Hello,

We run coffee kiosks and need a six-axis collaborative robot arm, on its own stand behind the counter, to carry filled paper cups from the machine to the pick-up tray. Guests and staff stand within its reach. We would take about 400 a year.

The cups are 13 oz, 61 mm across the foot and 90 mm across the rim; allow 600 g for a full one. The arm must carry a cup upright out to 1.1 m from its vertical axis, 400 mm above our frame, and put it back within 0.5 mm. Later we may fit other tools, so we want an ISO 9409-1-50-4-M6 tool face, 5 kg payload there, and 180°/s at every joint. Somebody will lean on whatever holds the cup: it should hold 75 N pressed down just behind the cup, and nothing may break at 250 N.

The kiosk frame offers four M12 bolts on a 235 mm square and 300 mm square of floor. The worktop is 200 mm above the frame, and the arm itself must start at 300 mm. Two people install it: 45 kg at most with the stand, 25 kg for the arm alone. Our control cabinet gives 48 V and CAN through one cable, and we budget 350 W. Steam, splashes and daily wiping call for IP54.

There must be an emergency stop on the stand. The arm must not drop when power goes, and after a stop one person must be able to move it by hand.

We repair these machines ourselves and pay for every hour they stand still. Our technicians want to reach any joint's electronics without taking the arm apart, and to stock few kinds of spares. This is a mid-priced machine: we pay for what lasts, not for show.

Your shop, we understand, does the usual machining, sheet work, welding, printing, finishing and electronics assembly, with regular suppliers for castings, forgings, mouldings, extrusions and drive parts.

Regards,
Kiosk operations

The designer's answer:

**Keeping a cup upright at 1.1 m**

The first choice is how to hold the cup. A powered gripper needs a motor, a cable and pads that wear, and it can crush paper. A passive fork needs none of that. It slides round the cup low down, lifts until the taper seats, and sinks away at the tray. Its mouth is 72 mm, which passes the 61 mm foot with 5.5 mm a side. The seat tapers from 84 to 80 mm through the 20 mm thickness, so the cup sits below its 90 mm rim and cannot slide out forwards. The price is that the fork can only lift cups of about this size.

For the arm I take three parallel pitch axes (shoulder, elbow, wrist 1), then two wrist axes square to each other. The cup stays upright as long as the three pitch angles add up to 180° and the last wrist joint stands still. A wrist with a roll in the forearm would also do it, but turning the fork sideways with the cup upright would then usually take all three wrist joints together.

The cup sits 397 mm out from wrist 1's axis and the hand runs 111 mm beside the base axis. A cup at 1.1 m and 400 mm high therefore puts wrist 1 about 704 mm from the shoulder. Two 350 mm links would fall just short of it. I use 425 and 392 mm, 817 mm together, which leaves the elbow bent by about 61°.

**What the joints must carry**

The worst static case is the arm straight out with 5 kg at the flange, 0.96 m from the shoulder. From estimated link masses the moment is about 12 kg·m, or 118 N m. Wrist 1 sees 5 kg at 147 mm, 7 N m, and about 9 N m with its own parts.

The cup must return within 0.5 mm. A planetary gear with 3 arcminutes of backlash gives about 1 mm at 1.2 m, so I use strain wave gears, which also come hollow. Six identical joints would make the simplest stock, but heavy wrists would load a shoulder that is already near its limit. Six tailored ones would fill the technicians' shelf. Two sizes it is:

- Large, for base, shoulder and elbow: gear size 25 at 121:1, 570 W motor, 120 N m rated and 217 N m peak.
- Small, for the three wrists: gear size 14 at 101:1, 100 W motor, 14 N m rated and 36 N m peak.

At 180°/s the joint makes 30 rpm, so the motors run at 3,630 and 3,030 rpm. The large joint then delivers 120 × 3.14 = 377 W, inside its motor's rating. The spring-applied brakes sit on the motor side, where they can be small: 1.5 N m × 121 holds 181 N m, and 0.4 × 101 holds 40 N m. Crossed roller bearings in the gear units carry the links, so no second output bearing is needed.

**One joint, built as a cartridge**

Stator, shaft, bearings and brake go into a turned 6061 cartridge that slides into the housing. The bearing plate has a register in the flexspline itself, so the wave generator is centred on its gear and not through a casting. One ring of screws clamps housing, cartridge, plate and gear unit together, clocked by a dowel. The C45 shaft is hollow and a cable tube passes through it. The tube turns with the output and carries the output angle back to the encoder, so one reader serves both angles.

Each output ends in a spigot that enters the next link's socket. A bolted flange would stand out beyond the 120 mm housing; radial screws do not. With sixteen M3 at 52.5 mm radius, 217 N m puts about 260 N on each. A dowel lets the seam close one way only, and a rubber band covers the screws.

**Castings, tubes and stand**

Housings and links are A356 aluminium. Each housing size is needed 1,200 times a year, which pays for a metal mould. Base, elbow, both tubes and fork are needed 400 times each and are sand-cast. Strength hardly sets their walls: the 76 mm forearm tube with 4 mm wall sees 217 N m / 15.5 cm³ = 14 MPa. The walls are what sand casting fills reliably. Gear and seam seats are machined.

The caps are 2 mm smoked polycarbonate, so the status lamps on the boards shine through without a window to seal. The stand is a 200 mm square steel column, wide enough for the 173 mm base, with a 270 mm foot on the frame's bolts.

**Wires through joints that turn up to a full turn each way**

An outside cable would catch on cups and people. Slip rings in six joints are costly wear parts. I run a loose braid of fine-stranded wires through each cable tube and let it twist between two ties. In the base, 360° over 137 mm is 2,630° per metre; in the wrists, 360° over 109.7 mm is 3,280°. Thin wires bear more twist, so in the joints each power pole is split into two or three, up to the last drive. Power, control supply, brake supply and CAN pass from board to board, and each joint has its own drive board under the cap.

The cabinet cable plugs into the side of the base. The stop button sits 58 mm above the worktop. Its two contacts go to the cabinet, which removes motor power and brake supply as two separate channels. Either one alone shuts the brakes. A guarded hold-to-run button beside it lets one person push the arm once the stop is reset.

**Building and repairing it**

Each joint is built and wired on the bench, then the arm goes up from the base, seam by seam. In service, three screws free a cap. The cable plate and four pillars then release the board, which slides off over the harness's unplugged ends. A worn drive is changed by opening its seam, because the cartridge comes out on the output side.

**Against the email**

The model below doesn't yet have three things that these verdicts call for, and all hold up its release: the control program's limits on speed, force, load, power and lasting pushes, the back-up battery, and the seals at the cap screws and under the base.

- Cup upright at 1.1 m: met; the straight arm gives 1.2 m.
- Return within 0.5 mm: to be tested; I expect about 0.1 mm.
- 5 kg at the flange: to be tested. Held still with its centre at the flange it takes about 118 of 120 N m at the shoulder, by estimated masses, so a load standing off the flange passes that rating at full stretch. Acceleration there uses the peak rating, so the arm's program must slow its moves to keep the shoulder's root mean square moment over a minute within 120 N m. From about 120 mm off the flange the load also overloads the wrist. Each tool's mass and centre must therefore be entered in the program, which has to refuse any reach where the resting moment passes 120 N m at the shoulder or 14 N m at a wrist. Beyond those 120 mm the load must be lighter too. At 200 mm its centre is 317 mm from wrist 1's axis, and the wrist's own parts take 2 N m, which leaves 12 N m / (9.81 × 0.317 m), so 3.8 kg at most. Whether the later tools fit these limits is to be asked of the buyer.
- 180°/s: to be tested; it takes the motors right up to their rated speed.
- Guests and staff within reach: not met yet. At full stretch one joint alone can move the cup at 1.2 × 3.14 = 3.8 m/s, and the three pitch joints together at (1.2 + 0.8 + 0.4) × 3.14 = 7.5 m/s, so the drives need safety-rated limits on speed and contact force. These have to be worked out and measured, and will cost cycle time.
- 75 N behind the cup: met for a short push. 75 × 0.345 m = 26 N m at wrist 1, about 30 with fork and cup, against 36 peak. It is above the 14 N m rating, and at the fork's tips the joint gives way a little earlier. At full stretch the shoulder sees about 165 N m, also between its rating and its peak. If a push lasts over a second, the drives must stop the arm and shut the brakes, which hold 40 N m at the wrist and 181 N m at the shoulder. The shoulder's brake then has less than a tenth in hand, by estimated masses, so a lasting push is to be tested.
- 250 N: to be tested. The fork's stem sees 60 N m / 1.4 cm³ = 43 MPa, which A356 in T6 bears. With the fork pointing outward the wrist yields first; with it turned sideways, wrist bearings and seams take up to 250 N × (0.345 + 0.111) m = 114 N m, which has to be worked out for both before the test.
- Frame, floor and height: met, with a 270 mm foot on the 300 mm of floor, its holes on the 235 mm square, and the arm starting at 300 mm.
- Mass: met by estimate, 38 of 45 kg in all and 22 of 25 kg for the arm.
- 350 W, 48 V and CAN: one cable brings voltage and bus, but the buyer has yet to confirm that the cabinet can send the 48 V as three separate feeds and take the buttons' two cables; average power to be tested. The motor feed is limited to 15 A, so the joints cannot all peak together, but that still lets 720 W through. Unless the buyer allows such peaks, the arm's program must cap them at 350 W.
- IP54: to be tested; it rests on the seam bands' thin lips and the cap gaskets. The cap screws' holes and the face between base and stand have no seal in the model yet, and need one.
- No drop without power: met for an arm at rest; the shoulder's brake holds 181 N m against about 118. How far a moving arm runs on is to be tested. Emergency stop: to be tested, since the cabinet must switch both channels and no performance level is worked out yet.
- Moving by hand after a stop: not met yet in a power cut, and to be tested with power on, since it rests on cabinet and drives together. With no power the arm must be forced against its brakes, about 200 N sideways at the outstretched flange (181 N m / 0.91 m) and more upwards. That is hard for one person, so the cabinet needs a back-up battery that lets the hold-to-run button free the arm in a power cut too. Its size and cost have to be worked out.
- Electronics within reach: met for the six joints, all from under their caps; only the tool board needs a seam opened. Few spares: met, with two joint sizes.
- Made to last: not shown; gear and bearing life has to be worked out for the kiosk's daily cycles, which the buyer must give.
- Price: not costed yet; the parts have to be priced for 400 a year before release.

The weak spot I watch most is the twisting harness. Its wires run close to what I estimate they bear, and in the wrists the contacts must be pulled from their plugs before a harness or a board comes out. A twist test must clear the wires for release, or the joints' range must shrink.

design.py (build123d, millimetres) builds the pieces and their assembly, and ends with product, the parts list, where each made piece names the folder of its shop programs. Its other words: bodies: what moves as one, the first standing still; joins: how the copies of a body hold; joints: a tree, each at 0 in the pose drawn; couples: gears, screws, belts and cables; order: each copy with the way it comes from, and how far; show: about six seconds of the product at work; stands: false if it is held, hung or bolted down; mounted: what a wall, door or bench holds; carries: the load of its use; yearly: how many are made in a year; spec: the ratings, loads, sizes and flows of such a product; drives: what moves each axis; tools: tool points with their payload; unit: two parts of one bought reducer or screw; harnesses: wires and cables with their ends, holds and runs, cut to length; tolerances: datums, sizes and fits that matter, by piece. Part 1 of 3:

FILE: design.py
"""Six-axis collaborative arm for serving coffee, on its pedestal, with a passive cup fork."""
from bisect import bisect
from functools import cache
from itertools import accumulate
from math import acos, atan2, copysign, cos, degrees, hypot, pi, radians, sin, tan

from build123d import *


# Links
SHOULDER_HEIGHT, UPPER_ARM, FOREARM, FLANGE_FACE = 169, 425, 392, 97
BASE_TURN, SHOULDER_LEAN, ELBOW_BEND, WRIST_PITCH, WRIST_TURN = -63, 25.5, 109.5, 46.5, 22
FULL_RANGE, ELBOW_RANGE, JOINT_SPEED = 360, 165, 180
UPPER_TUBE_R, FOREARM_TUBE_R = 42, 38
TUBE_WALL, CAST_WALL, CAP_WALL, SIDE_SEAT, SIDE_RECESS, SIDE_STUD = 4, 4.5, 2, 1.7, 5.3, 3
FOAM, GASKET, BAND_STRETCH = 2, 1.35, 0.5  # cap gasket free and squeezed, seam band on the radius
LIP, LIP_ROOM, LIP_BEND = 0.9, 2, 0.5  # the seam band's lip: thickness, room to fold into, deflection as fitted
HOUSING_FULLNESS, ELBOW_FULLNESS = 6, 2.2
PILOT_PLAY, SEAM_PLAY, BOND_PLAY, SLIP_PLAY, RELIEF, PRESS = 0.02, 0.02, 0.02, 0.005, 0.2, 0.026  # on the radius
K5, M6_PIN, DRIVE_FLAT = 0.003, 0.004, 0.4  # ISO 286 oversize of journals and dowels on the radius, depth of the shaft's flats
SHEET, BOARD, SLIDE_RING, TUBE_COLLAR = 1.52, 1.6, 0.5, 1.5
TONGUE_X, TONGUE_BEND, TONGUE_WIDTH, TONGUE_NECK, TONGUE_HEAD, TONGUE_EAR = -1.2, 1.6, 4, 3, 1.6, 1.2  # the cable plate's T-shaped tongue for a 2.5 mm tie
SHIM, SHIM_WIDTH, END_FLOAT = 0.5, 2.5, 0.2  # behind the rear bearing; chosen in steps of 0.1 to leave the shaft 0.1 to 0.2 from its stop
STACK_LEDGE, WINDING_GAP = 1, 1  # the cartridge's shoulder under the stator's laminations, and the air round the end turns
ENCODER_RING, AIR_GAP, RING_ROOM, SET_SCREW, TAIL_WIDTH = 4, 0.5, 0.5, 4, 4
BOARD_GAP, EAR, EAR_WEB, STUD = 3, 2.8, 3, 10  # from end plate to board, the ears that the board lies on, the pillars' studs
PAD_X, PAD_WIDTH, PAD_LENGTH, PAD_FREE = -23.5, 12, 38, 3.5  # gap pad under the large bridge
PIN, PIN_LENGTH, PIN_PLAY, PIN_GRIP = 3, 8, 0.1, 0.02  # the dowel of each seam; play and grip of dowels on the diameter
TIE_LENGTH, TIE_WIDTH, TIE_HEIGHT, TIE_PEG, TIE_DEPTH = 7, 9, 3.5, 3, 4  # push-in cable tie mount
PEG, PEG_PITCH, PEG_BACK, PEG_Y = 1.7, 7.5, 3.3, 6  # pegs of the small board's Nano-Fit branch socket
PILLAR_ANGLES, CAP_ANGLES, PLATE_ANGLES = (60, 135, 225, 300), (60, 300), (135, 225)
BRAKE_ANGLES, READER_ANGLES = (0, 120, 240), (90, 210, 330)
SCREW_SINK, DRAFT = 0.2, 1.6
EDGE_BREAK, CAST_EDGE = 0.5, 1  # chamfer of cut edges and radius of cast edges that a hand meets

# ISO 261 coarse threads: pitch, tap drill; ISO 273 clearance hole
PITCH = {2: 0.4, 2.5: 0.45, 3: 0.5, 4: 0.7, 6: 1, 8: 1.25}
TAP_DRILL = {2.5: 2.05, 3: 2.5, 4: 3.3, 6: 5, 8: 6.8}
CLEARANCE = {2.5: 2.9, 3: 3.4, 4: 4.5, 6: 6.6, 8: 9}
COUNTERSINK = 2.24  # ISO 10642 head, in diameters

# Pedestal
PEDESTAL, PEDESTAL_CORNER = 200, 5
PEDESTAL_HEIGHT, PEDESTAL_WALL, TOP_PLATE, FOOT_PLATE = 300, 4, 15.88, 9.53
FOOT, FOOT_CORNER, FOOT_OPENING, ANCHOR_SQUARE, ANCHOR_HOLE = 270, 15, 160, 235, 13.5
TOOLING_SQUARE, TOOLING_HOLE = 150, 8  # inside the column; they hold the foot while its edges are milled
STOP_Y, STOP_DROP, STOP_HOLE = -55, 42, 22.5  # IEC 60947-5-1 panel hole
RELEASE_Y = 45  # brake release button

# Base
BASE_R, BASE_RIM, BOLT_SEAT, BASE_WAIST = 86.5, 17, 19, 64
BOLT_R, BOLT_ANGLES, DOWEL_ANGLES, DOWEL = 77.8, (50, 140, 230, 320), (40, 220), 6
POCKET_R, POCKET_CIRCLE_R, POCKET_ANGLES = 18, 83, (45, 135, 225, 315)
SOCKET_FACE, SOCKET_HEIGHT, SOCKET_BLEND, SOCKET_THREAD, SOCKET_PITCH = -80.5, 33, 4, 20, 1.5
SPOT_FACE, SOCKET_HEXAGON, SOCKET_BOSS, DOWEL_SLOT = 35, 5, 14, 1  # the spot face takes a 25 mm socket spanner
EARTH_Y, EARTH_FACE, EARTH_BOSS_R, EARTH_SPOT, EARTH_THREAD, LUG = -67, 12, 7, 16, 9, 0.8  # the earth boss inside the base, and its lug

# Tool flange, ISO 9409-1-50-4-M6
ISO_CIRCLE_R, ISO_RECESS_R, ISO_PILOT_R, ISO_DEPTH, ISO_ANGLES = 25, 15.75, 31.5, 6, (45, 135, 225, 315)
FLANGE_ROOM, FLANGE_ROOM_R, LEDGE, LEDGE_R = 83, 28, 82, 21.5  # the room inside, and the ledge for the tool board
TOOL_BOARD_R, TOOL_SCREW_R, TOOL_SCREW_ANGLES, TOOL_THREAD = 27.5, 24.2, (100, 170, 340), 5.2
PORT_Z, PORT_FACE, PORT_SPOT, PORT_HEXAGON, PORT_ANGLES = 75, 38.5, 16, 3.5, (270, 215)  # M8 ports of tool socket and guide button

# Cup fork
FORK_DISC_R, FORK_DISC, FORK_THICK, FORK_WIDTH = 37, 8, 20, 22
FORK_CRANK, FORK_DROP, CUP_CENTRE, FORK_TIP, CUP_R, FORK_R = 134, 53, 300, 335, 41, 52
FORK_MOUTH, PRONG_ANGLE = 72, 20  # passes a 13 oz paper cup, 61 across at its foot, up to 50 above the tray
PILOT_HEAD, PILOT_SHANK, FORK_PIN_HOLE, FORK_PIN_DEPTH, CUP_TAPER = 5, 12, 6.2, 5, 0.1
FORK_ROOT, ROOT_R = 12, 9.525 / 2  # the radius of a 3/8 inch end mill


class Large:
    """Base, shoulder and elbow joint. z runs along the motor toward the output, x along the branch."""
    name = "Large"
    r, front, side, band = 60, 70, 70, 7.5
    cut, slope = -20, 42
    cap_r, cap_end, cap_edge, cap_fullness = 54, -65, 21, 3
    cap_screw_z = 15
    collar_r, collar_length, socket_r, throat_r, floor = 56.5, 10, 52.5, 46, 5
    screw, seam_screws, seam_screw_length = 3, 16, 10
    shoulder, ring_back = 35, 24
    gear_size, ratio, gear_r, gear_back, hat, gear_seat, gear_top, gear_face = 25, 121, 55, 42, 3.5, 63, 64, 73
    race_r, spline_r, cup_r, cam_width = 43.5, 42.5, 31.5, 13
    gear_screw, gear_screws, gear_circle_r, gear_screw_length, gear_pin, gear_pin_length = 4, 12, 51, 40, 3, 12
    flange_top, flange_seat, flange_circle_r, flange_screws, flange_screw_length = 82, 77.5, 38.5, 16, 20
    o_ring, cord, groove_width, groove_depth = 66, 1.5, 2.381, 1.18
    nose_r, hub_press, side_pillar = 11, 0.022, 10
    washer_width, washer_solid, washer_fitted, washer_free, preload = 3, 0.9, 2, 4.2, 220  # more newtons than the wave generator's 175 of thrust at peak torque
    plate_back, plate_boss_r, seal_r, seal_width = 39, 22, 16, 4
    barrel_r, barrel_back, lead_r, lead_hole, leg, end_wall = 46, 0, 37, 8, 16, 3
    stator_r, stator_back, stator_front, gap_r, winding = 42.5, 11, 35, 27.5, 3.5
    bearing, shaft_r, inner_ring_r, bearing_r, bearing_width = 6805, 12.5, 14.4, 18.5, 7
    rear_bearing, front_bearing, rotor_seat_r, shaft_bore_r, tube_r, tube_bore_r = 3.5, 37, 17, 10, 9.5, 7.5
    brake_r, brake_back, brake_circle_r, brake_screw_length = 32, -13.5, 28, 16
    encoder_r, tail_bearing, tail_r, tail_bearing_r = 19, 6703, 8.5, 11.5
    pillar_r, pillar_flats, plate_pillar, cap_pillar = 39.5, 5.5, 12, 18
    board_r, board_hole_r, board_flat, notch_r = 45, 8, 36, 40
    bus_amps, brake_watts, plate_hub_r, mouth, tie_r = 15, 6, 10, 3, 30
    watts, motor_torque, brake_torque, rated, peak = 570, 1.5, 1.5, 120, 217
    grams = dict(stator=440, rotor=175, brake=240, hub=40, flexspline=130, outer=490, inner=330, spline=170, cam=190, ring=24)


class Small:
    """The three wrist joints, laid out like the large one."""
    name = "Small"
    r, front, side, band = 40, 57, 47, 6.5
    cut, slope = -4, 44.5
    cap_r, cap_end, cap_edge, cap_fullness = 37, -47, 20, 2.7
    cap_screw_z = 20
    collar_r, collar_length, socket_r, throat_r, floor = 37, 8, 34, 27.5, 4
    screw, seam_screws, seam_screw_length = 2.5, 12, 8
    shoulder, ring_back = 36, 28
    gear_size, ratio, gear_r, gear_back, hat, gear_seat, gear_top, gear_face = 14, 101, 35, 41, 3, 52, 55, 61
    race_r, spline_r, cup_r, cam_width = 25.5, 25, 18, 8
    gear_screw, gear_screws, gear_circle_r, gear_screw_length, gear_pin, gear_pin_length = 3, 8, 32, 25, 2.5, 10
    flange_top, flange_seat, flange_circle_r, flange_screws, flange_screw_length = 68, 64.5, 22, 8, 16
    o_ring, cord, groove_width, groove_depth = 37, 0.8, 1.191, 0.63
    nose_r, hub_press, side_pillar = 7.5, 0.019, 8
    washer_width, washer_solid, washer_fitted, washer_free, preload = 2.5, 0.35, 1.4, 2.7, 80  # against 52 N of thrust
    plate_back, plate_boss_r, seal_r, seal_width = 39, 15.5, 11.5, 3
    barrel_r, barrel_back, lead_r, lead_hole, leg, end_wall = 28.5, 10, 21, 5, 8, 2.4
    stator_r, stator_back, stator_front, gap_r, winding = 25, 18, 35, 15.5, 2.5
    bearing, shaft_r, inner_ring_r, bearing_r, bearing_width = 6803, 8.5, 9.95, 13, 5
    rear_bearing, front_bearing, rotor_seat_r, shaft_bore_r, tube_r, tube_bore_r = 13, 37, 11, 6.5, 6, 5
    brake_r, brake_back, brake_circle_r, brake_screw_length = 21, -2, 17.5, 14
    encoder_r, tail_bearing, tail_r, tail_bearing_r = 13, 6701, 6, 9
    pillar_r, pillar_flats, plate_pillar, cap_pillar = 24.5, 4.5, 12, 14
    board_r, board_hole_r, board_flat, notch_r = 32, 5, 24, 29.5
    bus_amps, brake_watts, plate_hub_r, mouth, tie_r = 6.3, 5, 7.5, 2.5, 21
    watts, motor_torque, brake_torque, rated, peak = 100, 0.32, 0.4, 14, 36
    grams = dict(stator=115, rotor=32, brake=95, hub=15, flexspline=40, outer=140, inner=80, spline=40, cam=45, ring=11)


for size in (Large, Small):
    size.band_back = size.front + SLIDE_RING
    size.next_face = size.band_back + size.band
    size.offset = size.next_face + size.side
    size.seam_z = (size.front + size.next_face) / 2
    size.collar_end = size.next_face - size.collar_length
    size.lip_r, size.lip_floor = size.collar_r + 0.5, size.collar_end - 0.5
    size.spigot_r = size.socket_r - SEAM_PLAY
    size.skirt = size.gear_face - 4
    size.nose_seat_r, size.nose_floor, size.flange_hub = size.nose_r + 3, size.gear_face + size.seal_width, size.flange_top + size.seal_width
    size.groove_r = (size.o_ring + size.cord) / 2
    size.shim_back = size.rear_bearing - SHIM
    size.shaft_stop, size.washer_seat = size.shim_back - END_FLOAT, size.shim_back - size.washer_fitted
    size.washer_seat_r, size.washer_throat_r = size.bearing_r - 1, size.bearing_r - 3
    size.stack_back, size.stack_front, size.motor_floor = size.stator_back + size.winding, size.stator_front - size.winding, size.stator_back - WINDING_GAP
    size.tube_end = size.flange_hub + TUBE_COLLAR
    size.pin_r, size.link_bore_r = size.socket_r - 2.8, size.socket_r - 7
    size.register_r, size.register_top = size.gear_circle_r - size.gear_screw, size.gear_back + size.hat - 1.5
    size.plate_seat_r, size.gear_pin_back = size.stator_r + 0.5, size.shoulder - 3
    size.side_pad = size.barrel_r + size.side_pillar
    size.hub_r = size.shaft_r - 0.5
    size.cam_front = size.gear_face - 1.5
    size.cam_back = size.cam_front - size.cam_width
    size.motor_ring = size.brake_back - RING_ROOM - ENCODER_RING
    size.reader = size.motor_ring - AIR_GAP - BOARD
    size.output_ring = size.reader - AIR_GAP - ENCODER_RING
    size.end_plate = size.output_ring - RING_ROOM
    size.end_boss_r, size.end_boss, size.ear_r = size.tail_bearing_r + 1.5, size.end_plate - TAIL_WIDTH - 0.8, size.pillar_r + size.screw + 1
    size.board_z = size.end_plate - size.end_wall - BOARD_GAP
    size.leg_end = size.board_z + EAR
    size.board_top = size.board_z - BOARD
    size.cable_plate = size.board_top - size.plate_pillar - SHEET
    size.anchor = size.cable_plate - TONGUE_BEND - TONGUE_NECK / 2
    size.cap_seat = size.board_top - size.cap_pillar
BASE_TOP = SHOULDER_HEIGHT - Large.next_face

UP, DOWN = (Align.CENTER, Align.CENTER, Align.MIN), (Align.CENTER, Align.CENTER, Align.MAX)
FLIP = Rot(180, 0, 0)


# ---------------------------------------------------------------- sketches and features

def path(corners):
    """Corners (u, v), (u, v, chamfer) or (u, v, -radius) as points (u, v, radius of the arc that ends there)."""
    points = []
    for k, (u, v, *edge) in enumerate(corners):
        if not edge:
            points.append((u, v, 0))
            continue
        corner = Vector(u, v)
        back, on = ((Vector(*corners[i % len(corners)][:2]) - corner).normalized() for i in (k - 1, k + 1))
        run = edge[0] if edge[0] > 0 else -edge[0] / tan(acos(back.dot(on)) / 2)
        a, b = corner + back * run, corner + on * run
        points += [(a.X, a.Y, 0), (b.X, b.Y, 0 if edge[0] > 0 else copysign(edge[0], on.cross(back).Z))]
    return points


def sketch(corners, plane=Plane.XZ):
    points = path(corners)
    with BuildSketch(plane) as section:
        with BuildLine():
            for a, b in zip(points, points[1:] + points[:1]):
                RadiusArc(a[:2], b[:2], -b[2]) if b[2] else Line(a[:2], b[:2])
        make_face()
    return section.sketch


def turned(outside, inside):
    return sketch(outside + inside[::-1])


def ring(inner, outer, z0, z1, edge=0):
    broken = (edge,) * bool(edge)
    return sketch([(inner, z0, *broken), (outer, z0, *broken), (outer, z1, *broken), (inner, z1, *broken)])


def polar(r, angle):
    return r * cos(radians(angle)), r * sin(radians(angle))


def spaced(count):
    return [(k + 0.5) * 360 / count for k in range(count)]


def axial(r, angles, z, turn=Location()):
    return [Pos(*polar(r, a), z) * turn for a in angles]


def radial(r, angles, z):
    return [Rot(0, 0, a) * Pos(r, 0, z) * Rot(0, 90, 0) for a in angles]


def frame(x, z):
    return Plane((0, 0, 0), x_dir=x, z_dir=z).location


def holes(places, d, depth):
    with Locations(*places):
        Cylinder(d / 2, depth, align=DOWN, mode=Mode.SUBTRACT)


def blind_threads(places, m, depth):
    holes(places, m, depth)
    holes(places, TAP_DRILL[m], depth + 2 * PITCH[m])


def countersunk(places, m, depth):
    """Holes for ISO 10642 heads whose tops lie at the places."""
    mouth, shank = COUNTERSINK * m / 2 + 0.3, CLEARANCE[m] / 2
    holes(places, 2 * shank, depth)
    with Locations(*[place * Pos(0, 0, 0.3) for place in places]):
        Cone(shank - 0.1, mouth, mouth - shank + 0.1, align=DOWN, mode=Mode.SUBTRACT)


def seam_places(s):
    return radial(s.collar_r - SCREW_SINK / 2, spaced(s.seam_screws), s.seam_z)


def pin_place(s):
    """The dowel in a spigot's end face, which clocks the seam before the screws go in."""
    return Pos(s.pin_r, 0, s.flange_top)


def branch(s):
    """Where the joint or tube lies that plugs into a housing's branch."""
    return Pos(s.offset, 0, 0) * frame((0, 0, 1), (-1, 0, 0))


def socket_profile(s):
    outside = [(s.collar_r, s.collar_end, 0.3), (s.collar_r, s.next_face)]
    inside = [(s.socket_r + 0.5, s.collar_end), (s.socket_r, s.band_back + 0.5), (s.socket_r, s.flange_top)]  # a long lead-in, so that the spigot does not jam
    return outside, inside


def socket(s, place):
    """A collar that takes a spigot, with its shoulder, its dowel hole and its ring of countersunk holes."""
    outside, inside = socket_profile(s)
    axis = Axis.Z.located(place)
    revolve(place * turned(outside, [*inside[:2], (s.socket_r, s.next_face)]), axis)
    revolve(place * ring(0, s.socket_r, s.collar_end, s.flange_top), axis, mode=Mode.SUBTRACT)
    countersunk([place * p for p in seam_places(s)], s.screw, s.collar_r - s.socket_r + 1)
    holes([place * pin_place(s) * FLIP], PIN + PIN_PLAY, s.floor + 1)


# ---------------------------------------------------------------- the skin

STATIONS = [15 * k for k in range(24)]


def hoop(points):
    """A smooth closed section through one point at each station."""
    p = [Vector(q) for q in points] * 2
    way = lambda i: ((p[i + 1] - p[i - 1]) * 8 - (p[i + 2] - p[i - 2])) / 12
    return Wire([Edge.make_spline(p[i:i + 9], [way(i), way(i + 8)], parameters=list(range(9)), scale=False) for i in (0, 8, 16)])


def bend_span(s, turn, fullness, wall=0):
    """Middle and half length of a bend's oval section, measured from the corner where its end planes meet."""
    reach = lambda a, b, n: ((cos(turn) / a) ** n + (sin(turn) / b) ** n) ** (-1 / n)
    r = s.r - wall
    near, far = reach(s.side - r, s.front - r, 2), reach(s.side + r, s.front + r, fullness)
    return (far + near) / 2, (far - near) / 2


@cache
def bend(s, fullness, wall=0):
    """The flowing quarter bend from the output face round to the branch face."""
    sections = []
    for k in range(13):
        turn = k * pi / 24
        middle, half = bend_span(s, turn, fullness, wall)
        out = Vector(-cos(turn), 0, -sin(turn))
        sections.append(hoop(Vector(s.side, (s.r - wall) * v, s.front) + out * (middle - half * u) for u, v in (polar(1, a) for a in STATIONS)))
    return Solid.make_loft(sections)


def cap_plane(s):
    return Plane((0, 0, s.cut), x_dir=(cos(radians(s.slope)), 0, -sin(radians(s.slope))), z_dir=(sin(radians(s.slope)), 0, cos(radians(s.slope))))


def rim_point(s, angle):
    """Where the cap's plane leaves the housing's skin."""
    low, high = 0, 1.1 * s.r
    while high - low > 1e-5:
        x, y = polar(r := (low + high) / 2, angle)
        z = s.cut - x * tan(radians(s.slope))
        middle, half = bend_span(s, atan2(s.front - z, s.side - x), HOUSING_FULLNESS)
        inside = hypot((hypot(s.front - z, s.side - x) - middle) / half, y / s.r) < 1
        low, high = (r, high) if inside else (low, r)
    return Vector(x, y, z)


def between(keys, rows, key):
    i = min(bisect(keys, key), len(keys) - 1)
    return [a + (b - a) * (key - keys[i - 1]) / (keys[i] - keys[i - 1]) for a, b in zip(rows[i - 1], rows[i])]


@cache
def cap_profile(s, wall=0):
    """(r, z) from the cap's tip along its drafted flank and over its crown."""
    start, knee = s.cut + s.r * tan(radians(s.slope)) + 4, s.cap_end + s.cap_edge
    line = [(s.r + (s.cap_r - s.r) * (f + f * f) / 2, start + (knee - start) * f) for f in (k / 100 for k in range(100))]
    lean = 1.5 * (s.r - s.cap_r) / (start - knee)
    for turn in (pi / 2 * (k / 400) ** 1.5 for k in range(400)):
        rise = s.cap_edge * sin(turn) ** (2 / s.cap_fullness)
        line.append(((s.cap_r - lean * rise) * cos(turn) ** (2 / s.cap_fullness), knee - rise))
    steps = [(b[0] - a[0], b[1] - a[1]) for a, b in zip(line, line[1:])]
    return [(r + wall * dz / hypot(dr, dz), z - wall * dr / hypot(dr, dz)) for (r, z), (dr, dz) in zip(line, steps) if r > 6]


def cap_radius(s, z):
    line = cap_profile(s)
    return between([-p[1] for p in line], line, -z)[0]


def cap_swell(s, angle):
    """The factor that brings the cap's flank flush with the housing's rim."""
    p = rim_point(s, angle)
    return hypot(p.X, p.Y) / cap_radius(s, p.Z)


@cache
def dome(s, wall=0):
    line, swell = cap_profile(s, wall), [cap_swell(s, a) for a in STATIONS]
    run = [0, *accumulate(hypot(b[0] - a[0], b[1] - a[1]) for a, b in zip(line, line[1:]))]
    rows = [between(run, line, run[-1] * k / 20) for k in range(21)]
    return Solid.make_loft([hoop((*polar(r * f, a), z) for a, f in zip(STATIONS, swell)) for r, z in rows])


# ---------------------------------------------------------------- pedestal and base

def make_pedestal_foot():
    with BuildPart() as foot:
        with BuildSketch():
            RectangleRounded(FOOT, FOOT, FOOT_CORNER)
            Circle(FOOT_OPENING / 2, mode=Mode.SUBTRACT)
            with GridLocations(ANCHOR_SQUARE, ANCHOR_SQUARE, 2, 2):
                Circle(ANCHOR_HOLE / 2, mode=Mode.SUBTRACT)
        extrude(amount=FOOT_PLATE)
        chamfer(foot.edges().filter_by(Plane.XY), EDGE_BREAK)
        with GridLocations(TOOLING_SQUARE, TOOLING_SQUARE, 2, 2):
            Hole(TOOLING_HOLE / 2)
    return foot.part


BUTTONS = STOP_PLACE, RELEASE_PLACE = [Pos(PEDESTAL / 2, y, PEDESTAL_HEIGHT - STOP_DROP) * Rot(0, 90, 0) for y in (STOP_Y, RELEASE_Y)]


def make_pedestal_column():
    with BuildPart() as column:
        with BuildSketch(Plane.XY.offset(FOOT_PLATE)):
            RectangleRounded(PEDESTAL, PEDESTAL, PEDESTAL_CORNER)
            offset(amount=-PEDESTAL_WALL, mode=Mode.SUBTRACT)
        extrude(amount=PEDESTAL_HEIGHT - TOP_PLATE - FOOT_PLATE)
        holes(BUTTONS, STOP_HOLE, PEDESTAL_WALL)
    return column.part


def make_pedestal_top():
    with BuildPart() as top:
        with BuildSketch():
            RectangleRounded(PEDESTAL, PEDESTAL, PEDESTAL_CORNER)
        extrude(amount=TOP_PLATE)
        chamfer(top.edges().group_by(Axis.Z)[-1], EDGE_BREAK)  # the lower edge goes into the weld
        holes(axial(BOLT_R, BOLT_ANGLES, TOP_PLATE), 8, TOP_PLATE)
        holes(axial(BOLT_R, DOWEL_ANGLES, TOP_PLATE), DOWEL - PIN_GRIP, TOP_PLATE)
    return top.part


BASE_SOCKET = Pos(0, 0, SHOULDER_HEIGHT) * FLIP
INLET = Pos(SOCKET_FACE, 0, SOCKET_HEIGHT) * Rot(0, -90, 0)
EARTH = Pos(0, EARTH_Y, EARTH_FACE) * FLIP


def arch(x, half, top):
    return sketch([(-half - 2, 4), (half + 2, 4), (half, top, 1 - half), (-half, top, 1 - half)], Plane((x, 0, 0), x_dir=(0, 1, 0), z_dir=(1, 0, -0.025)))


def base_skin(stock=0):
    with BuildPart() as skin:
        revolve(sketch([(0, 0), (BASE_R, 0), (BASE_R - 0.5, BASE_RIM - 1, -3), (Large.r + 0.7, BASE_WAIST, -30), (Large.r, BASE_TOP), (0, BASE_TOP)]), Axis.Z)
        loft([arch(SOCKET_FACE - 2.5, 18, SOCKET_HEIGHT + 18), arch(-52, 22, SOCKET_HEIGHT + 34)])
        fillet(skin.edges(Select.NEW).filter_by(GeomType.BSPLINE), SOCKET_BLEND)
        pocket = sketch([(0, 0), (POCKET_R, 0, -stock) if stock else (POCKET_R, 0), (POCKET_R + 2, BASE_WAIST - stock), (0, BASE_WAIST - stock)])
        for place in axial(POCKET_CIRCLE_R, POCKET_ANGLES, BOLT_SEAT + stock):
            revolve(place * pocket, Axis.Z.located(place), mode=Mode.SUBTRACT)
    return skin.part


def base_room(past=1):
    ceiling = SHOULDER_HEIGHT - Large.flange_top - Large.floor
    with BuildPart() as room:
        revolve(sketch([(0, -past), (BASE_R - 9, -past), (BASE_R - 9, BASE_RIM + 3), (Large.r - 5, BASE_WAIST - 2), (Large.r - 5, ceiling, -3),
                        (Large.throat_r, ceiling), (Large.throat_r, BASE_TOP + Large.collar_length + past), (0, BASE_TOP + Large.collar_length + past)]), Axis.Z)
        with BuildSketch(Plane.XY.offset(EARTH_FACE - 1.5)):
            SlotCenterPoint((0, -BASE_R), (0, EARTH_Y), 2 * EARTH_BOSS_R)
        extrude(amount=BASE_WAIST, mode=Mode.SUBTRACT)
        fillet(room.edges(Select.NEW), 2)
        with Locations(*axial(POCKET_CIRCLE_R, POCKET_ANGLES, -min(past, 3))):
            Cylinder(POCKET_R + 6, BASE_WAIST, align=UP, mode=Mode.SUBTRACT)
        holes([INLET], SOCKET_THREAD + 9, SOCKET_BOSS)
    return room.part


def make_base():
    with BuildPart() as base:
        add(base_skin())
        add(base_room(), mode=Mode.SUBTRACT)
        socket(Large, BASE_SOCKET)
        holes(axial(BOLT_R, BOLT_ANGLES, BOLT_SEAT), CLEARANCE[8], BOLT_SEAT)
        holes(axial(BOLT_R, DOWEL_ANGLES[:1], BOLT_SEAT), DOWEL + 0.03, BOLT_SEAT)
        with BuildSketch(), Locations(polar(BOLT_R, DOWEL_ANGLES[1])):
            SlotCenterToCenter(DOWEL_SLOT, DOWEL + 0.03, rotation=DOWEL_ANGLES[1])
        extrude(amount=BOLT_SEAT, mode=Mode.SUBTRACT)
        holes([INLET * FLIP], SPOT_FACE, 8)
        holes([INLET], SOCKET_THREAD, 22)
        holes([EARTH * FLIP], EARTH_SPOT, 2)  # left bare
        blind_threads([EARTH], 4, EARTH_THREAD)
    return base.part


# ---------------------------------------------------------------- housings, links and caps

@cache
def housing_room(s):
    window = s.offset - s.flange_top - s.floor
    with BuildPart() as room:
        add(bend(s, HOUSING_FULLNESS, CAST_WALL))
        split(bisect_by=Plane.XY.offset(s.ring_back), keep=Keep.BOTTOM)
        split(bisect_by=Plane.YZ.offset(window), keep=Keep.BOTTOM)
        with BuildSketch(Plane.YZ.offset(window - 1)):
            Circle(s.throat_r)
        extrude(amount=s.side + s.collar_length - window)
    return room.part


def housing_bore(s):
    return [(s.barrel_r + 0.2, s.ring_back - 1), (s.barrel_r + 0.2, s.shoulder, 0.5), (s.gear_r + PILOT_PLAY, s.shoulder),
            (s.gear_r + PILOT_PLAY, s.plate_back), (s.gear_r + RELIEF, s.plate_back + 1), (s.gear_r + RELIEF, s.lip_floor, 0.8), (s.lip_r, s.lip_floor), (s.lip_r, s.front)]


def make_housing(s):
    with BuildPart() as housing:
        add(bend(s, HOUSING_FULLNESS))
        add(housing_room(s), mode=Mode.SUBTRACT)
        split(bisect_by=cap_plane(s))
        revolve(turned(housing_bore(s), [(0, s.ring_back - 1), (0, s.front)]), Axis.Z, mode=Mode.SUBTRACT)
        holes(axial(s.gear_circle_r, spaced(s.gear_screws), s.shoulder), s.gear_screw, s.shoulder - s.ring_back)
        holes(axial(s.gear_circle_r, [0], s.shoulder), s.gear_pin + 2 * PIN_PLAY, s.shoulder - s.gear_pin_back + 1)
        socket(s, branch(s))
    return housing.part


ELBOW_SOCKET = Pos(0, 0, Large.offset) * FLIP


def elbow_room(past=0):
    s = Large
    window = s.offset - s.flange_top - s.floor
    with BuildPart() as room:
        add(bend(s, ELBOW_FULLNESS, CAST_WALL))
        for plane in (Plane.XY, Plane.YZ):
            split(bisect_by=plane.offset(window), keep=Keep.BOTTOM)
        with BuildSketch(Plane.XY.offset(window - 1), Plane.YZ.offset(window - 1)):
            Circle(s.throat_r)
        extrude(amount=s.side + s.collar_length - window + past)
    return room.part


def make_elbow():
    with BuildPart() as elbow:
        add(bend(Large, ELBOW_FULLNESS))
        add(elbow_room(), mode=Mode.SUBTRACT)
        socket(Large, ELBOW_SOCKET)
        socket(Large, branch(Large))
    return elbow.part


def tube_end(s, r):
    """Outside and inside of a link tube's flared end, from the tube toward the spigot."""
    root = s.band_back - 8 - 0.75 * (Large.r - r)
    flare = [(r, root, -20), (s.r, s.band_back - 8, -6)] if s is Large else [(r, s.band_back - 40), (s.r, s.band_back - 6)]
    return (flare + [(s.r, s.band_back), (s.spigot_r, s.band_back), (s.spigot_r, s.flange_top, 0.5)],
            [(r - TUBE_WALL, root + 2, -8), (s.link_bore_r, s.band_back - 12, -6), (s.link_bore_r, s.flange_top)])


def far_end(length, s):
    """A link tube lies in the frame of its large end; this is the frame of its other end."""
    return Pos(0, 0, Large.offset + s.offset - length) * FLIP


def tube_profile(length, r, s):
    z = far_end(length, s).position.Z
    return [[(p[0], z - p[1], *p[2:]) for p in far[::-1]] + near for far, near in zip(tube_end(s, r), tube_end(Large, r))]


def bore_tie(s):
    """Where a tie mount stands in the bore of a link tube's end."""
    return radial((s.link_bore_r ** 2 - TIE_WIDTH ** 2 / 4) ** 0.5, [180], s.seam_z)[0] * FLIP


def link_tube(length, r, far):
    with BuildPart() as tube:
        revolve(turned(*tube_profile(length, r, far)), Axis.Z)
        for s, place in ((Large, Location()), (far, far_end(length, far))):
            revolve(place * ring(s.spigot_r, s.lip_r, s.lip_floor, s.band_back), Axis.Z, mode=Mode.SUBTRACT)
            holes([place * p for p in radial(s.socket_r, spaced(s.seam_screws), s.seam_z)], s.screw, 9)
            holes([place * p for p in radial(s.socket_r, [180], s.seam_z)], TIE_PEG, 9)
            holes([place * pin_place(s)], PIN - PIN_GRIP, PIN_LENGTH / 2)
    return tube.part


def make_upper_arm():
    return link_tube(UPPER_ARM, UPPER_TUBE_R, Large)


def make_forearm():
    return link_tube(FOREARM, FOREARM_TUBE_R, Small)


def cap_wells(s, wall=0):
    """The recesses for the two crown screws; with wall, the bosses round them."""
    r, z = s.screw + 0.2 + 0.7 * wall, s.cap_seat - CAP_WALL + wall
    return [place * Solid.make_cone(r, r + 0.4, 20) for place in axial(s.pillar_r, CAP_ANGLES, z, FLIP)]


def cap_room(s):
    """The inside, less the crown bosses and the drafted pad that lies on the side pillar."""
    sections = [Pos(-s.side_pad - dz / 90, 0, s.cap_screw_z + dz) * sketch([(0, -half), (0, half), (-8, half), (-8, -half)], Plane.XY) for dz, half in ((3.5, 3.5), (-32, 4.2))]
    return dome(s, CAP_WALL).cut(*cap_wells(s, CAP_WALL)).cut(Solid.make_loft([section.wires()[0] for section in sections]))


def side_screw_place(s):
    return radial(s.side_pad + SIDE_SEAT, [180], s.cap_screw_z)[0]


def make_cap(s):
    with BuildPart() as cap:
        add(dome(s))
        add(cap_room(s), mode=Mode.SUBTRACT)
        split(bisect_by=cap_plane(s).offset(-GASKET), keep=Keep.BOTTOM)
        add(cap_wells(s), mode=Mode.SUBTRACT)
        holes(axial(s.pillar_r, CAP_ANGLES, s.cap_seat), CLEARANCE[s.screw], CAP_WALL)
        holes([side_screw_place(s)], CLEARANCE[2.5], 2 * SIDE_SEAT)
        holes([side_screw_place(s) * FLIP], SIDE_RECESS, CAP_WALL)
    return cap.part


def gasket_outline(s, inset):
    rim = [cap_plane(s).to_local_coords(rim_point(s, a)) for a in STATIONS]
    return [p + Vector(0, 0, inset).cross((b - a).normalized()) for a, p, b in zip(rim[-1:] + rim, rim, rim[1:] + rim)]


def make_cap_gasket(s):  # drawn free; the cap squeezes it by a third
    with BuildPart() as gasket:
        extrude(Face(hoop(gasket_outline(s, 0.3)), [hoop(gasket_outline(s, 3.6))]), FOAM, dir=(0, 0, 1))
    return gasket.part


def make_seam_band(s):
    """Drawn free: it is stretched onto the collar, and only its thin lip bears on the slide ring or link tube, with about 10 N."""
    bore, root, tip = s.collar_r - BAND_STRETCH, s.collar_r + 0.7, s.r - 0.4
    lip = [(bore, LIP_ROOM - LIP), (tip, -LIP_BEND), (tip, LIP - LIP_BEND), (root, LIP_ROOM - 0.5), (root, LIP_ROOM)]
    with BuildPart() as band:
        revolve(sketch([*lip, (s.r + 0.3, LIP_ROOM, -0.6), (s.r + 0.3, s.band, -1.2), (bore, s.band)]), Axis.Z)
    return band.part


def make_slide_ring(s):
    with BuildPart() as slide:
        revolve(ring(s.collar_r + 0.25, s.r - 0.2, 0, SLIDE_RING), Axis.Z)
    return slide.part


# ---------------------------------------------------------------- made pieces of a drive module

def windows(s, inner, z0, z1):
    """Opens a skirt between the four legs or ears that the board's pillars screw down."""
    with BuildSketch(Plane.XY.offset(z0)) as gaps:
        Circle(s.barrel_r + 1)
        Circle(inner, mode=Mode.SUBTRACT)
        for angle in PILLAR_ANGLES:
            Rectangle(2 * s.barrel_r, s.leg, rotation=angle, align=(Align.MIN, Align.CENTER), mode=Mode.SUBTRACT)
    extrude(gaps.sketch, z1 - z0, mode=Mode.SUBTRACT)


def gear_holes(s, z, depth, pin_fit):
    """The reducer screws' holes, and that of the dowel which clocks housing, cartridge, bearing plate and reducer."""
    holes(axial(s.gear_circle_r, spaced(s.gear_screws), z), CLEARANCE[s.gear_screw], depth)
    holes(axial(s.gear_circle_r, [0], z), s.gear_pin + pin_fit, depth)


LEG_THREAD = STUD - BOARD - EAR + 0.9


def cartridge_profile(s):
    """One bore at the rear centres brake, encoder reader and end plate. The step round the wave washer stops the shaft before its encoder ring can reach the reader.
    The stator seats on its laminations."""
    rear, throat, ledge, step = s.brake_r + PILOT_PLAY, s.washer_throat_r, s.stator_r - STACK_LEDGE, s.front_bearing - 1
    outside = [(s.barrel_r, s.leg_end, 0.5), (s.barrel_r, s.shoulder), (s.gear_r, s.shoulder, 0.4), (s.gear_r, s.plate_back, 0.3)]
    inside = [(rear, s.leg_end, 0.5), (rear, s.barrel_back), (throat, s.barrel_back), (throat, s.washer_seat), (s.washer_seat_r, s.washer_seat),
              (s.washer_seat_r, s.shaft_stop), (s.bearing_r, s.shaft_stop), (s.bearing_r, s.motor_floor, 0.3),
              (ledge, s.motor_floor), (ledge, s.stack_back), (s.stator_r + BOND_PLAY, s.stack_back), (s.stator_r + BOND_PLAY, step - 1),
              (s.plate_seat_r, step), (s.plate_seat_r, s.plate_back, 0.3)]
    return outside, inside


def make_motor_cartridge(s):
    wall = s.motor_floor - s.barrel_back
    with BuildPart() as cartridge:
        revolve(turned(*cartridge_profile(s)), Axis.Z)
        windows(s, s.brake_r - 1, s.leg_end, s.barrel_back)
        gear_holes(s, s.plate_back, s.plate_back - s.shoulder, -PIN_GRIP)
        holes(axial(s.brake_circle_r, BRAKE_ANGLES, s.barrel_back, FLIP), s.screw, wall)
        holes(axial(s.lead_r, [180], s.barrel_back, FLIP), s.lead_hole, wall)
        blind_threads(axial(s.pillar_r, PILLAR_ANGLES, s.leg_end, FLIP), s.screw, LEG_THREAD)
        holes(radial(s.barrel_r, [180], s.cap_screw_z), 2.5, SIDE_STUD + 2)
    return cartridge.part


def end_plate_profile(s):
    seat, web = s.tail_bearing_r + BOND_PLAY, s.brake_r - EAR_WEB
    outside = [(s.ear_r, s.board_z, 0.3), (s.ear_r, s.leg_end), (s.brake_r, s.leg_end), (s.brake_r, s.end_plate, 0.4)]
    inside = [(web, s.board_z), (web, s.end_boss), (seat - 1, s.end_boss), (seat - 1, s.end_plate - TAIL_WIDTH), (seat, s.end_plate - TAIL_WIDTH), (seat, s.end_plate, 0.3)]
    return outside, inside


def make_end_plate(s):
    """It carries the cable tube's tail bearing and the board, and leads the board's heat into the cartridge."""
    floor, web = s.board_z + BOARD_GAP, s.brake_r - EAR_WEB
    with BuildPart() as plate:
        revolve(turned(*end_plate_profile(s)), Axis.Z)
        revolve(ring(s.end_boss_r, web, s.board_z, floor), Axis.Z, mode=Mode.SUBTRACT)
        windows(s, web - 1, s.board_z, floor)
        holes(axial(s.pillar_r, PILLAR_ANGLES, s.leg_end), CLEARANCE[s.screw], EAR)
    return plate.part


def bearing_plate_profile(s):
    """Its spigot is pressed into the cartridge; its register enters the flexspline's pilot bore and centres the wave generator."""
    seat, spigot, rim = s.front_bearing + s.bearing_width, s.plate_seat_r + PRESS, s.gear_r - RELIEF
    lip, back = seat + 1 + s.seal_width, s.front_bearing - 0.5
    outside = [(spigot, back, 0.3), (spigot, s.plate_back), (rim, s.plate_back, 0.3), (rim, s.gear_back), (s.register_r, s.gear_back),
               (s.register_r, s.register_top, 0.3), (s.plate_boss_r, s.register_top), (s.plate_boss_r, lip + 1, 0.5)]
    inside = [(s.bearing_r, back, 0.4), (s.bearing_r, seat), (s.seal_r, seat, 0.3), (s.seal_r, lip), (s.shaft_r + 1, lip), (s.shaft_r + 1, lip + 1)]
    return outside, inside


def make_bearing_plate(s):
    with BuildPart() as plate:
        revolve(turned(*bearing_plate_profile(s)), Axis.Z)
        gear_holes(s, s.gear_back, s.gear_back - s.plate_back, 2 * PIN_PLAY)
    return plate.part


def motor_shaft_profile(s):
    """From the rear: seats of encoder ring, brake hub, bearing, rotor, bearing with seal track, wave generator, nose seal.
    Brake hub and wave generator slide over a lead and find their flats before the press bites."""
    ring_seat, hub, collar, rotor = s.hub_r - 0.5 - SLIP_PLAY, s.hub_r + s.hub_press, s.inner_ring_r - 0.2, s.rotor_seat_r - BOND_PLAY
    journal, lead, nose = s.shaft_r + K5, s.hub_r - PILOT_PLAY, s.nose_floor - 0.7
    rear_stop, rotor_stop = s.rear_bearing + s.bearing_width, s.stack_front
    outside = [(ring_seat, s.motor_ring, 0.3), (ring_seat, s.brake_back), (lead, s.brake_back, 0.25), (lead, s.barrel_back - 7.5), (hub, s.barrel_back - 7),
               (hub, s.barrel_back), (journal, s.barrel_back, 0.25),
               (journal, rear_stop), (collar, rear_stop), (collar, rear_stop + 1), (rotor, rear_stop + 1, 0.5), (rotor, rotor_stop),
               (s.rotor_seat_r + 1.5, rotor_stop), (s.rotor_seat_r + 1.5, rotor_stop + 2), (collar, rotor_stop + 2), (collar, s.front_bearing),
               (journal, s.front_bearing), (journal, s.cam_back, 0.25), (hub, s.cam_back), (hub, s.cam_front - 2.5), (lead, s.cam_front - 2), (lead, s.cam_front, 0.25),
               (s.nose_r, s.cam_front), (s.nose_r, nose, 0.4)]
    return outside, [(s.shaft_bore_r, s.motor_ring), (s.shaft_bore_r, nose)]


def shaft_flats(s):
    """From and to, of the flats that drive the brake hub and the wave generator."""
    return (s.brake_back, s.barrel_back - 0.3), (s.cam_back + 0.3, s.cam_front)


def drive_flat(s, z0, z1, mode, play=0):
    with Locations((s.hub_r - DRIVE_FLAT + play, 0, z0)):
        Box(2 * DRIVE_FLAT, 0.7 * s.hub_r, z1 - z0, align=(Align.MIN, Align.CENTER, Align.MIN), mode=mode)


def make_motor_shaft(s):
    with BuildPart() as shaft:
        revolve(turned(*motor_shaft_profile(s)), Axis.Z)
        for z0, z1 in shaft_flats(s):
            drive_flat(s, z0, z1, Mode.SUBTRACT)
    return shaft.part


def output_flange_profile(s):
    outside = [(s.spigot_r, s.skirt, 0.3), (s.spigot_r, s.flange_top, 0.5), (s.nose_seat_r + 1, s.flange_top), (s.nose_seat_r + 1, s.flange_hub, 0.5)]
    inside = [(s.spline_r + PILOT_PLAY, s.skirt, 0.4), (s.spline_r + PILOT_PLAY, s.gear_face), (s.nose_seat_r, s.gear_face, 0.3), (s.nose_seat_r, s.nose_floor),
              (s.tube_r + 0.5, s.nose_floor), (s.tube_r + 0.5, s.flange_hub, 0.4)]
    return outside, inside


def seam_thread(s):
    return s.seam_screw_length - (s.collar_r - s.socket_r) + 0.8


def flange_tie(s):
    return Pos(0, s.tie_r, s.flange_top)


def make_output_flange(s):
    with BuildPart() as flange:
        revolve(turned(*output_flange_profile(s)), Axis.Z)
        # The O-ring lies inside the screws, so that no hole passes it by.
        revolve(ring(s.groove_r - s.groove_width / 2, s.groove_r + s.groove_width / 2, s.gear_face, s.gear_face + s.groove_depth), Axis.Z, mode=Mode.SUBTRACT)
        with Locations(*axial(s.flange_circle_r, spaced(s.flange_screws), s.flange_top)):
            CounterBoreHole(CLEARANCE[s.gear_screw] / 2, s.gear_screw, s.flange_top - s.flange_seat)
        blind_threads(radial(s.spigot_r, spaced(s.seam_screws), s.seam_z), s.screw, seam_thread(s))
        holes([pin_place(s)], PIN - PIN_GRIP, PIN_LENGTH / 2)
        holes([flange_tie(s)], TIE_PEG, TIE_DEPTH + 0.3)
    return flange.part


def cable_tube_profile(s):
    tail, shank, seat, end = s.tail_r - SLIP_PLAY, s.tube_r - SLIP_PLAY, s.tube_r + 0.5 + PRESS, s.end_boss + 0.3
    step = [(tail, s.reader + BOARD), (shank, s.motor_ring + 1)] * (shank > tail)
    outside = [(tail, end, 0.3), *step, (shank, s.nose_floor), (seat, s.nose_floor + 1), (seat, s.flange_hub), (s.tube_r + 2, s.flange_hub), (s.tube_r + 2, s.tube_end)]
    return outside, [(s.tube_bore_r, end, 0.3), (s.tube_bore_r, s.tube_end, -s.mouth)]


def make_cable_tube(s):
    with BuildPart() as tube:
        revolve(turned(*cable_tube_profile(s)), Axis.Z)
    return tube.part


TONGUE_ROOT = TONGUE_X - SHEET - TONGUE_BEND


def plate_outline(s):
    with BuildSketch() as outline:
        Circle(s.plate_hub_r)
        for angle in PLATE_ANGLES:
            SlotCenterPoint(polar(s.pillar_r / 2, angle), polar(s.pillar_r, angle), 2 * s.screw + 1.5)
        split(bisect_by=Plane.YZ.offset(TONGUE_ROOT), keep=Keep.BOTTOM)
    return outline.sketch


def tongue_outline(neck, plane):
    half, ear, tip = TONGUE_WIDTH / 2, TONGUE_WIDTH / 2 + TONGUE_EAR, neck + TONGUE_HEAD
    return sketch([(0, -half), (neck, -half), (neck, -ear), (tip, -ear, -0.8), (tip, ear, -0.8), (neck, ear), (neck, half), (0, half)], plane)


def make_cable_plate(s):
    """Its tongue stands beside the joint's axis. A tie draws the bus tight against it, whatever the number of wires, and the ears keep the tie on."""
    with BuildPart() as plate:
        extrude(plate_outline(s), SHEET)
        holes(axial(s.pillar_r, PLATE_ANGLES, SHEET), CLEARANCE[s.screw], SHEET)
        with BuildSketch(Plane.YZ.offset(TONGUE_ROOT)):
            Rectangle(TONGUE_WIDTH, SHEET, align=(Align.CENTER, Align.MIN))
        revolve(axis=Axis((TONGUE_ROOT, 0, -TONGUE_BEND), (0, 1, 0)), revolution_arc=90)
        extrude(tongue_outline(TONGUE_NECK, Plane((TONGUE_X - SHEET, 0, -TONGUE_BEND), x_dir=(0, 0, -1), z_dir=(1, 0, 0))), SHEET)
    return plate.part


def make_drive_board(s):
    """A flat for the branch plug, and notches for the brake, motor and encoder leads."""
    with BuildPart() as board:
        with BuildSketch():
            Circle(s.board_r)
            Circle(s.board_hole_r, mode=Mode.SUBTRACT)
            with Locations((s.board_flat + s.board_r, 0)):
                Rectangle(2 * s.board_r, 2 * s.board_r, mode=Mode.SUBTRACT)
            with Locations(*[polar(s.notch_r + 5, angle) for angle in (90, 180, 270)]):
                Circle(5, mode=Mode.SUBTRACT)
        extrude(amount=BOARD)
        holes(axial(s.pillar_r, PILLAR_ANGLES, BOARD), s.screw + 0.2, BOARD)
        if s is Small:
            with Locations((s.board_flat - PEG_BACK, -PEG_Y)), GridLocations(1, PEG_PITCH, 1, 2):
                Hole(PEG / 2)
    return board.part


# ---------------------------------------------------------------- tool flange and cup fork

def tool_flange_profile():
    s = Small
    outside, inside = socket_profile(s)
    step = FLANGE_FACE - ISO_DEPTH
    return (outside + [(s.r, s.next_face), (s.r, step, -2), (ISO_PILOT_R, step), (ISO_PILOT_R, FLANGE_FACE, 0.5)],
            inside + [(FLANGE_ROOM_R, s.flange_top), (FLANGE_ROOM_R, LEDGE), (LEDGE_R, LEDGE), (LEDGE_R, FLANGE_ROOM), (0, FLANGE_ROOM),
                      (0, step), (ISO_RECESS_R, step), (ISO_RECESS_R, FLANGE_FACE, 0.5)])


PORTS = TOOL_SOCKET, GUIDE_BUTTON = radial(PORT_FACE, PORT_ANGLES, PORT_Z)
PORT_THREAD = PORT_FACE - FLANGE_ROOM_R


def make_tool_flange():
    with BuildPart() as flange:
        revolve(turned(*tool_flange_profile()), Axis.Z)
        countersunk(seam_places(Small), Small.screw, 4)
        blind_threads(axial(ISO_CIRCLE_R, ISO_ANGLES, FLANGE_FACE), 6, 9.5)
        holes(axial(ISO_CIRCLE_R, [0], FLANGE_FACE), DOWEL, ISO_DEPTH)
        holes([pin_place(Small) * FLIP], PIN + PIN_PLAY, Small.floor + 1)
        blind_threads(axial(TOOL_SCREW_R, TOOL_SCREW_ANGLES, LEDGE, FLIP), 2.5, TOOL_THREAD)
        holes([port * FLIP for port in PORTS], PORT_SPOT, 2)
        holes(PORTS, 8, PORT_THREAD + 1)
    return flange.part


def make_tool_board():
    with BuildPart() as board:
        Cylinder(TOOL_BOARD_R, BOARD, align=UP)
        holes(axial(TOOL_SCREW_R, [-angle for angle in TOOL_SCREW_ANGLES], BOARD), 2.7, BOARD)
    return board.part


CUP_SEAT = Pos(-FORK_DROP, 0, CUP_CENTRE) * Rot(0, 90, 0)


def cup_seat(length):  # the taper of a paper cup
    half, end = FORK_MOUTH / 2, FORK_TIP + 12
    mouth = sketch([(-half, CUP_CENTRE), (half, CUP_CENTRE), (half, end), (0, end + 2), (-half, end)], Plane.YZ.offset(-FORK_DROP - length / 2))
    seat = Solid.make_cone(CUP_R - CUP_TAPER * length / 2, CUP_R + CUP_TAPER * length / 2, length)
    return CUP_SEAT * Pos(0, 0, -length / 2) * seat + Solid.extrude(mouth.face(), (length, 0, 0))


def square_edges(part, edges):
    """Those of the edges where two faces meet at more than 45 degrees."""
    normals = lambda edge: [face.normal_at(edge @ 0.5) for face in part.faces() if edge in face.edges()]
    return edges.filter_by(lambda edge: (n := normals(edge))[0].get_angle(n[-1]) > 45)

def fork_skin():
    half, lean = FORK_THICK / 2, tan(radians(DRAFT))  # draft from the middle plane
    with BuildPart() as fork:
        with BuildSketch(Plane.YZ.offset(-FORK_DROP)) as prongs:
            with Locations((0, CUP_CENTRE)):
                Circle(FORK_R)
                Rectangle(FORK_WIDTH, 2 * FORK_R, align=(Align.CENTER, Align.MAX))
            fillet(prongs.vertices().group_by(Axis.Y)[1], 25)
            y, z = polar(FORK_R, PRONG_ANGLE)
            add(sketch([(-y, CUP_CENTRE + z), (y, CUP_CENTRE + z), (0, CUP_CENTRE + FORK_R / sin(radians(PRONG_ANGLE)))], Plane.XY))
            add(sketch([(-FORK_R, FORK_TIP - 1), (0, FORK_TIP + 2), (FORK_R, FORK_TIP - 1), (0, FORK_TIP + 3 * FORK_R)], Plane.XY), mode=Mode.SUBTRACT)
            fillet(prongs.vertices().group_by(Axis.Y)[-2], 4)
        extrude(amount=FORK_THICK, both=True)
        edge, wide = half - (FORK_R + 1) * lean, FORK_R + 1
        section = [(-edge, -wide), (edge, -wide), (half, 0), (edge, wide), (-edge, wide), (-half, 0)]
        extrude(sketch(section, Plane((-FORK_DROP, 0, 0), x_dir=(1, 0, 0))), CUP_CENTRE + FORK_R, mode=Mode.INTERSECT)
        crank = [(half, 1), (half, FORK_CRANK + half, -30), (half - FORK_DROP, FORK_CRANK + half, -10), (half - FORK_DROP, CUP_CENTRE - 2 * FORK_R + 1),
                 (-half - FORK_DROP, CUP_CENTRE - 2 * FORK_R + 1), (-half - FORK_DROP, FORK_CRANK - half, -30), (-half, FORK_CRANK - half, -10), (-half, 1)]
        mirror(extrude(sketch(crank), FORK_WIDTH / 2, taper=DRAFT), Plane.XZ)
        fillet(square_edges(fork.part, fork.edges().filter_by_position(Axis.Z, FORK_DISC, 2 * FORK_TIP)), CAST_EDGE)
        rim = FORK_DISC + 1.2
        extrude(sketch([(-wide, 0), (wide, 0), (wide, rim), (0, rim + wide * lean), (-wide, rim)], Plane.YZ), wide, both=True)
        revolve(ring(FORK_DISC_R, 2 * wide, 0, 2 * rim), Axis.Z, mode=Mode.SUBTRACT)
    return fork.part


def fork_casting():
    with BuildPart() as fork:
        add(fork_skin())
        add(cup_seat(2 * FORK_THICK), mode=Mode.SUBTRACT)
        fillet(square_edges(fork.part, fork.edges(Select.NEW)), EDGE_BREAK)
    return fork.part


def make_cup_fork():
    with BuildPart() as fork:
        add(fork_casting())
        with Locations((0, 0, FORK_DISC)), GridLocations(1, 2 * FORK_ROOT + FORK_R, 1, 2):
            Box(2 * FORK_R, FORK_R, ROOT_R, align=UP, mode=Mode.SUBTRACT)
        with BuildSketch(Plane.XZ):  # a low collar stays at the stem's root
            with Locations((0, FORK_DISC + ROOT_R)), GridLocations(2 * FORK_ROOT + FORK_R, 1, 2, 1):
                SlotOverall(FORK_R, 2 * ROOT_R)
        extrude(amount=FORK_ROOT, both=True, mode=Mode.SUBTRACT)
        chamfer(fork.edges().filter_by(GeomType.CIRCLE).filter_by(lambda edge: abs(edge.radius - FORK_DISC_R) < 0.01), EDGE_BREAK)
        holes(axial(ISO_CIRCLE_R, ISO_ANGLES, FORK_DISC), CLEARANCE[6], FORK_DISC)
        holes(axial(ISO_CIRCLE_R, [0], 0, FLIP), FORK_PIN_HOLE, FORK_PIN_DEPTH)
        holes([FLIP], PILOT_SHANK, FORK_DISC)
    return fork.part


def fork_pilot_profile():  # centres the fork in the ISO 9409-1 recess
    head, shank, end = ISO_RECESS_R - PILOT_PLAY, PILOT_SHANK / 2 + PRESS, FORK_DISC - 1
    return [(0, -PILOT_HEAD), (head, -PILOT_HEAD, 0.8), (head, 0), (shank, 0), (shank, end, 0.5), (0, end)]


def make_fork_pilot():
    with BuildPart() as pilot:
        revolve(sketch(fork_pilot_profile()), Axis.Z)
    return pilot.part


# ---------------------------------------------------------------- bought parts

def make_ring(inner, outer, z0, z1, edge=0):
    with BuildPart() as part:
        revolve(ring(inner, outer, z0, z1, edge), Axis.Z)
    return part.part


def make_screw(standard, m, length):
    """ISO 4762 cap, ISO 7380 button and ISO 10642 countersunk socket screws."""
    if standard == "ISO4762":
        r, key = {2.5: (2.25, 2), 3: (2.75, 2.5), 4: (3.5, 3), 8: (6.5, 6)}[m]
        head, top, recess = [(m / 2, 0), (r, 0), (r, m, m / 10)], m, 0.55 * m
    elif standard == "ISO7380":
        r, key = {2.5: (2.35, 1.5), 6: (5.25, 4)}[m]
        head, top, recess = [(m / 2, 0), (r, 0), (r, 0.55 * m, -0.45 * m)], 0.55 * m, 0.35 * m
    else:
        r, key = COUNTERSINK * m / 2, {2.5: 1.5, 3: 2}[m]
        head, top, recess = [(m / 2, m / 2 - r), (r, 0)], 0, 0.44 * m
    with BuildPart() as screw:
        revolve(sketch([(0, -length), (m / 2, -length, m / 10), *head, (0, top)]), Axis.Z)
        with BuildSketch(Plane.XY.offset(top)):
            RegularPolygon(key / 2, 6, major_radius=False)
        extrude(amount=-recess, mode=Mode.SUBTRACT)
    return screw.part


def make_set_screw():
    """ISO 4026 M2."""
    with BuildPart() as screw:
        revolve(sketch([(0, -SET_SCREW), (1, -SET_SCREW, 0.25), (1, 0), (0, 0)]), Axis.Z)
        with BuildSketch():
            RegularPolygon(0.45, 6, major_radius=False)
        extrude(amount=-1.5, mode=Mode.SUBTRACT)
    return screw.part


def make_dowel(d, length):
    with BuildPart() as dowel:
        revolve(sketch([(0, 0), (d / 2 + M6_PIN, 0, d / 10), (d / 2 + M6_PIN, length, d / 10), (0, length)]), Axis.Z)
    return dowel.part


def pillar_thread(length):
    return min(length - 1, 7)


def make_pillar(m, flats, length, stud):
    with BuildPart() as pillar:
        with BuildSketch():
            RegularPolygon(flats / 2, 6, major_radius=False)
        extrude(amount=length)
        Cylinder(m / 2, stud, align=DOWN)
        holes([Pos(0, 0, length)], m, pillar_thread(length))
    return pillar.part


def make_bearing_ring(seat_r, r, width):  # the balls are one ridge
    with BuildPart() as race:
        revolve(sketch([(seat_r, 0, 0.3), (r, 0), (r, width / 2 - 1), (r + 0.5, width / 2 - 0.5), (r + 0.5, width / 2 + 0.5), (r, width / 2 + 1), (r, width), (seat_r, width, 0.3)]), Axis.Z)
    return race.part


def make_stator(s):
    back, front, inner, outer = s.stack_back, s.stack_front, s.gap_r + 2, s.stator_r - STACK_LEDGE - WINDING_GAP
    with BuildPart() as stator:
        revolve(turned([(outer, s.stator_back, -1.5), (outer, back), (s.stator_r, back, 0.3), (s.stator_r, front), (outer, front), (outer, s.stator_front, -1.5)],
                       [(inner, s.stator_back, -1.5), (inner, back), (s.gap_r + 0.5, back), (s.gap_r + 0.5, front), (inner, front), (inner, s.stator_front, -1.5)]), Axis.Z)
        with Locations((0, 0, back)), PolarLocations(s.gap_r + 0.8, 18):
            Box(2, 1.5, front - back, align=UP, mode=Mode.SUBTRACT)
    return stator.part


def make_flexspline(s):
    diaphragm, rim = s.gear_back + s.hat - 1, s.register_r
    with BuildPart() as flexspline:
        revolve(sketch([(rim, s.gear_back, 0.3), (s.gear_r, s.gear_back, 0.3), (s.gear_r, s.gear_back + s.hat), (rim, s.gear_back + s.hat), (rim, diaphragm + 0.5),
                        (s.cup_r, diaphragm + 0.5), (s.cup_r, s.cam_front), (s.cup_r - 0.6, s.cam_front), (s.cup_r - 0.6, diaphragm), (rim, diaphragm)]), Axis.Z)
        gear_holes(s, s.gear_back + s.hat, s.hat, 2 * PIN_PLAY)
    return flexspline.part


def raceway(s, r):
    middle = (s.gear_back + s.hat + s.gear_top - 2) / 2
    return [(r, middle - s.hat), (r + s.hat, middle), (r, middle + s.hat)]


def make_main_bearing_outer(s):
    back, step = s.gear_back + s.hat, s.gear_circle_r - s.gear_screw
    with BuildPart() as outer:
        revolve(turned([(s.gear_r, back), (s.gear_r, s.gear_seat, 0.3), (step, s.gear_seat), (step, s.gear_top)],
                       [(s.race_r + 0.05, back), *raceway(s, s.race_r + 0.05), (s.race_r + 0.05, s.gear_top - 2.5), (s.race_r + 2.5, s.gear_top - 2.5), (s.race_r + 2.5, s.gear_top)]), Axis.Z)
        holes(axial(s.gear_circle_r, spaced(s.gear_screws), s.gear_seat), CLEARANCE[s.gear_screw], s.gear_seat - back)
    return outer.part


def make_main_bearing_inner(s):  # the crossed rollers are one ridge
    back = s.gear_back + s.hat + 0.5
    with BuildPart() as inner:
        revolve(turned([(s.race_r, back), *raceway(s, s.race_r), (s.race_r, s.gear_top)], [(s.cup_r + 1, back), (s.cup_r + 1, s.gear_top)]), Axis.Z)
        holes(axial(s.flange_circle_r, spaced(s.flange_screws), s.gear_top), s.gear_screw, 8)
    return inner.part


def make_circular_spline(s):
    with BuildPart() as spline:
        revolve(ring(s.cup_r + 0.1, s.spline_r, s.gear_top, s.gear_face, 0.4), Axis.Z)
        holes(axial(s.flange_circle_r, spaced(s.flange_screws), s.gear_face), CLEARANCE[s.gear_screw], s.gear_face - s.gear_top)
    return spline.part


def make_wave_generator(s):  # the oval cam and its bearing are one round body
    race = s.cam_front - 0.7 * s.cam_width
    with BuildPart() as cam:
        revolve(sketch([(s.hub_r, s.cam_back, 0.2), (s.hub_r + 5, s.cam_back), (s.hub_r + 5, race), (s.cup_r - 0.65, race, 0.4), (s.cup_r - 0.65, s.cam_front, 0.4), (s.hub_r, s.cam_front)]), Axis.Z)
        drive_flat(s, s.cam_back + 0.6, s.cam_front, Mode.ADD, PILOT_PLAY)
    return cam.part


def brake_seat(s):
    return s.brake_back + s.screw + 0.5
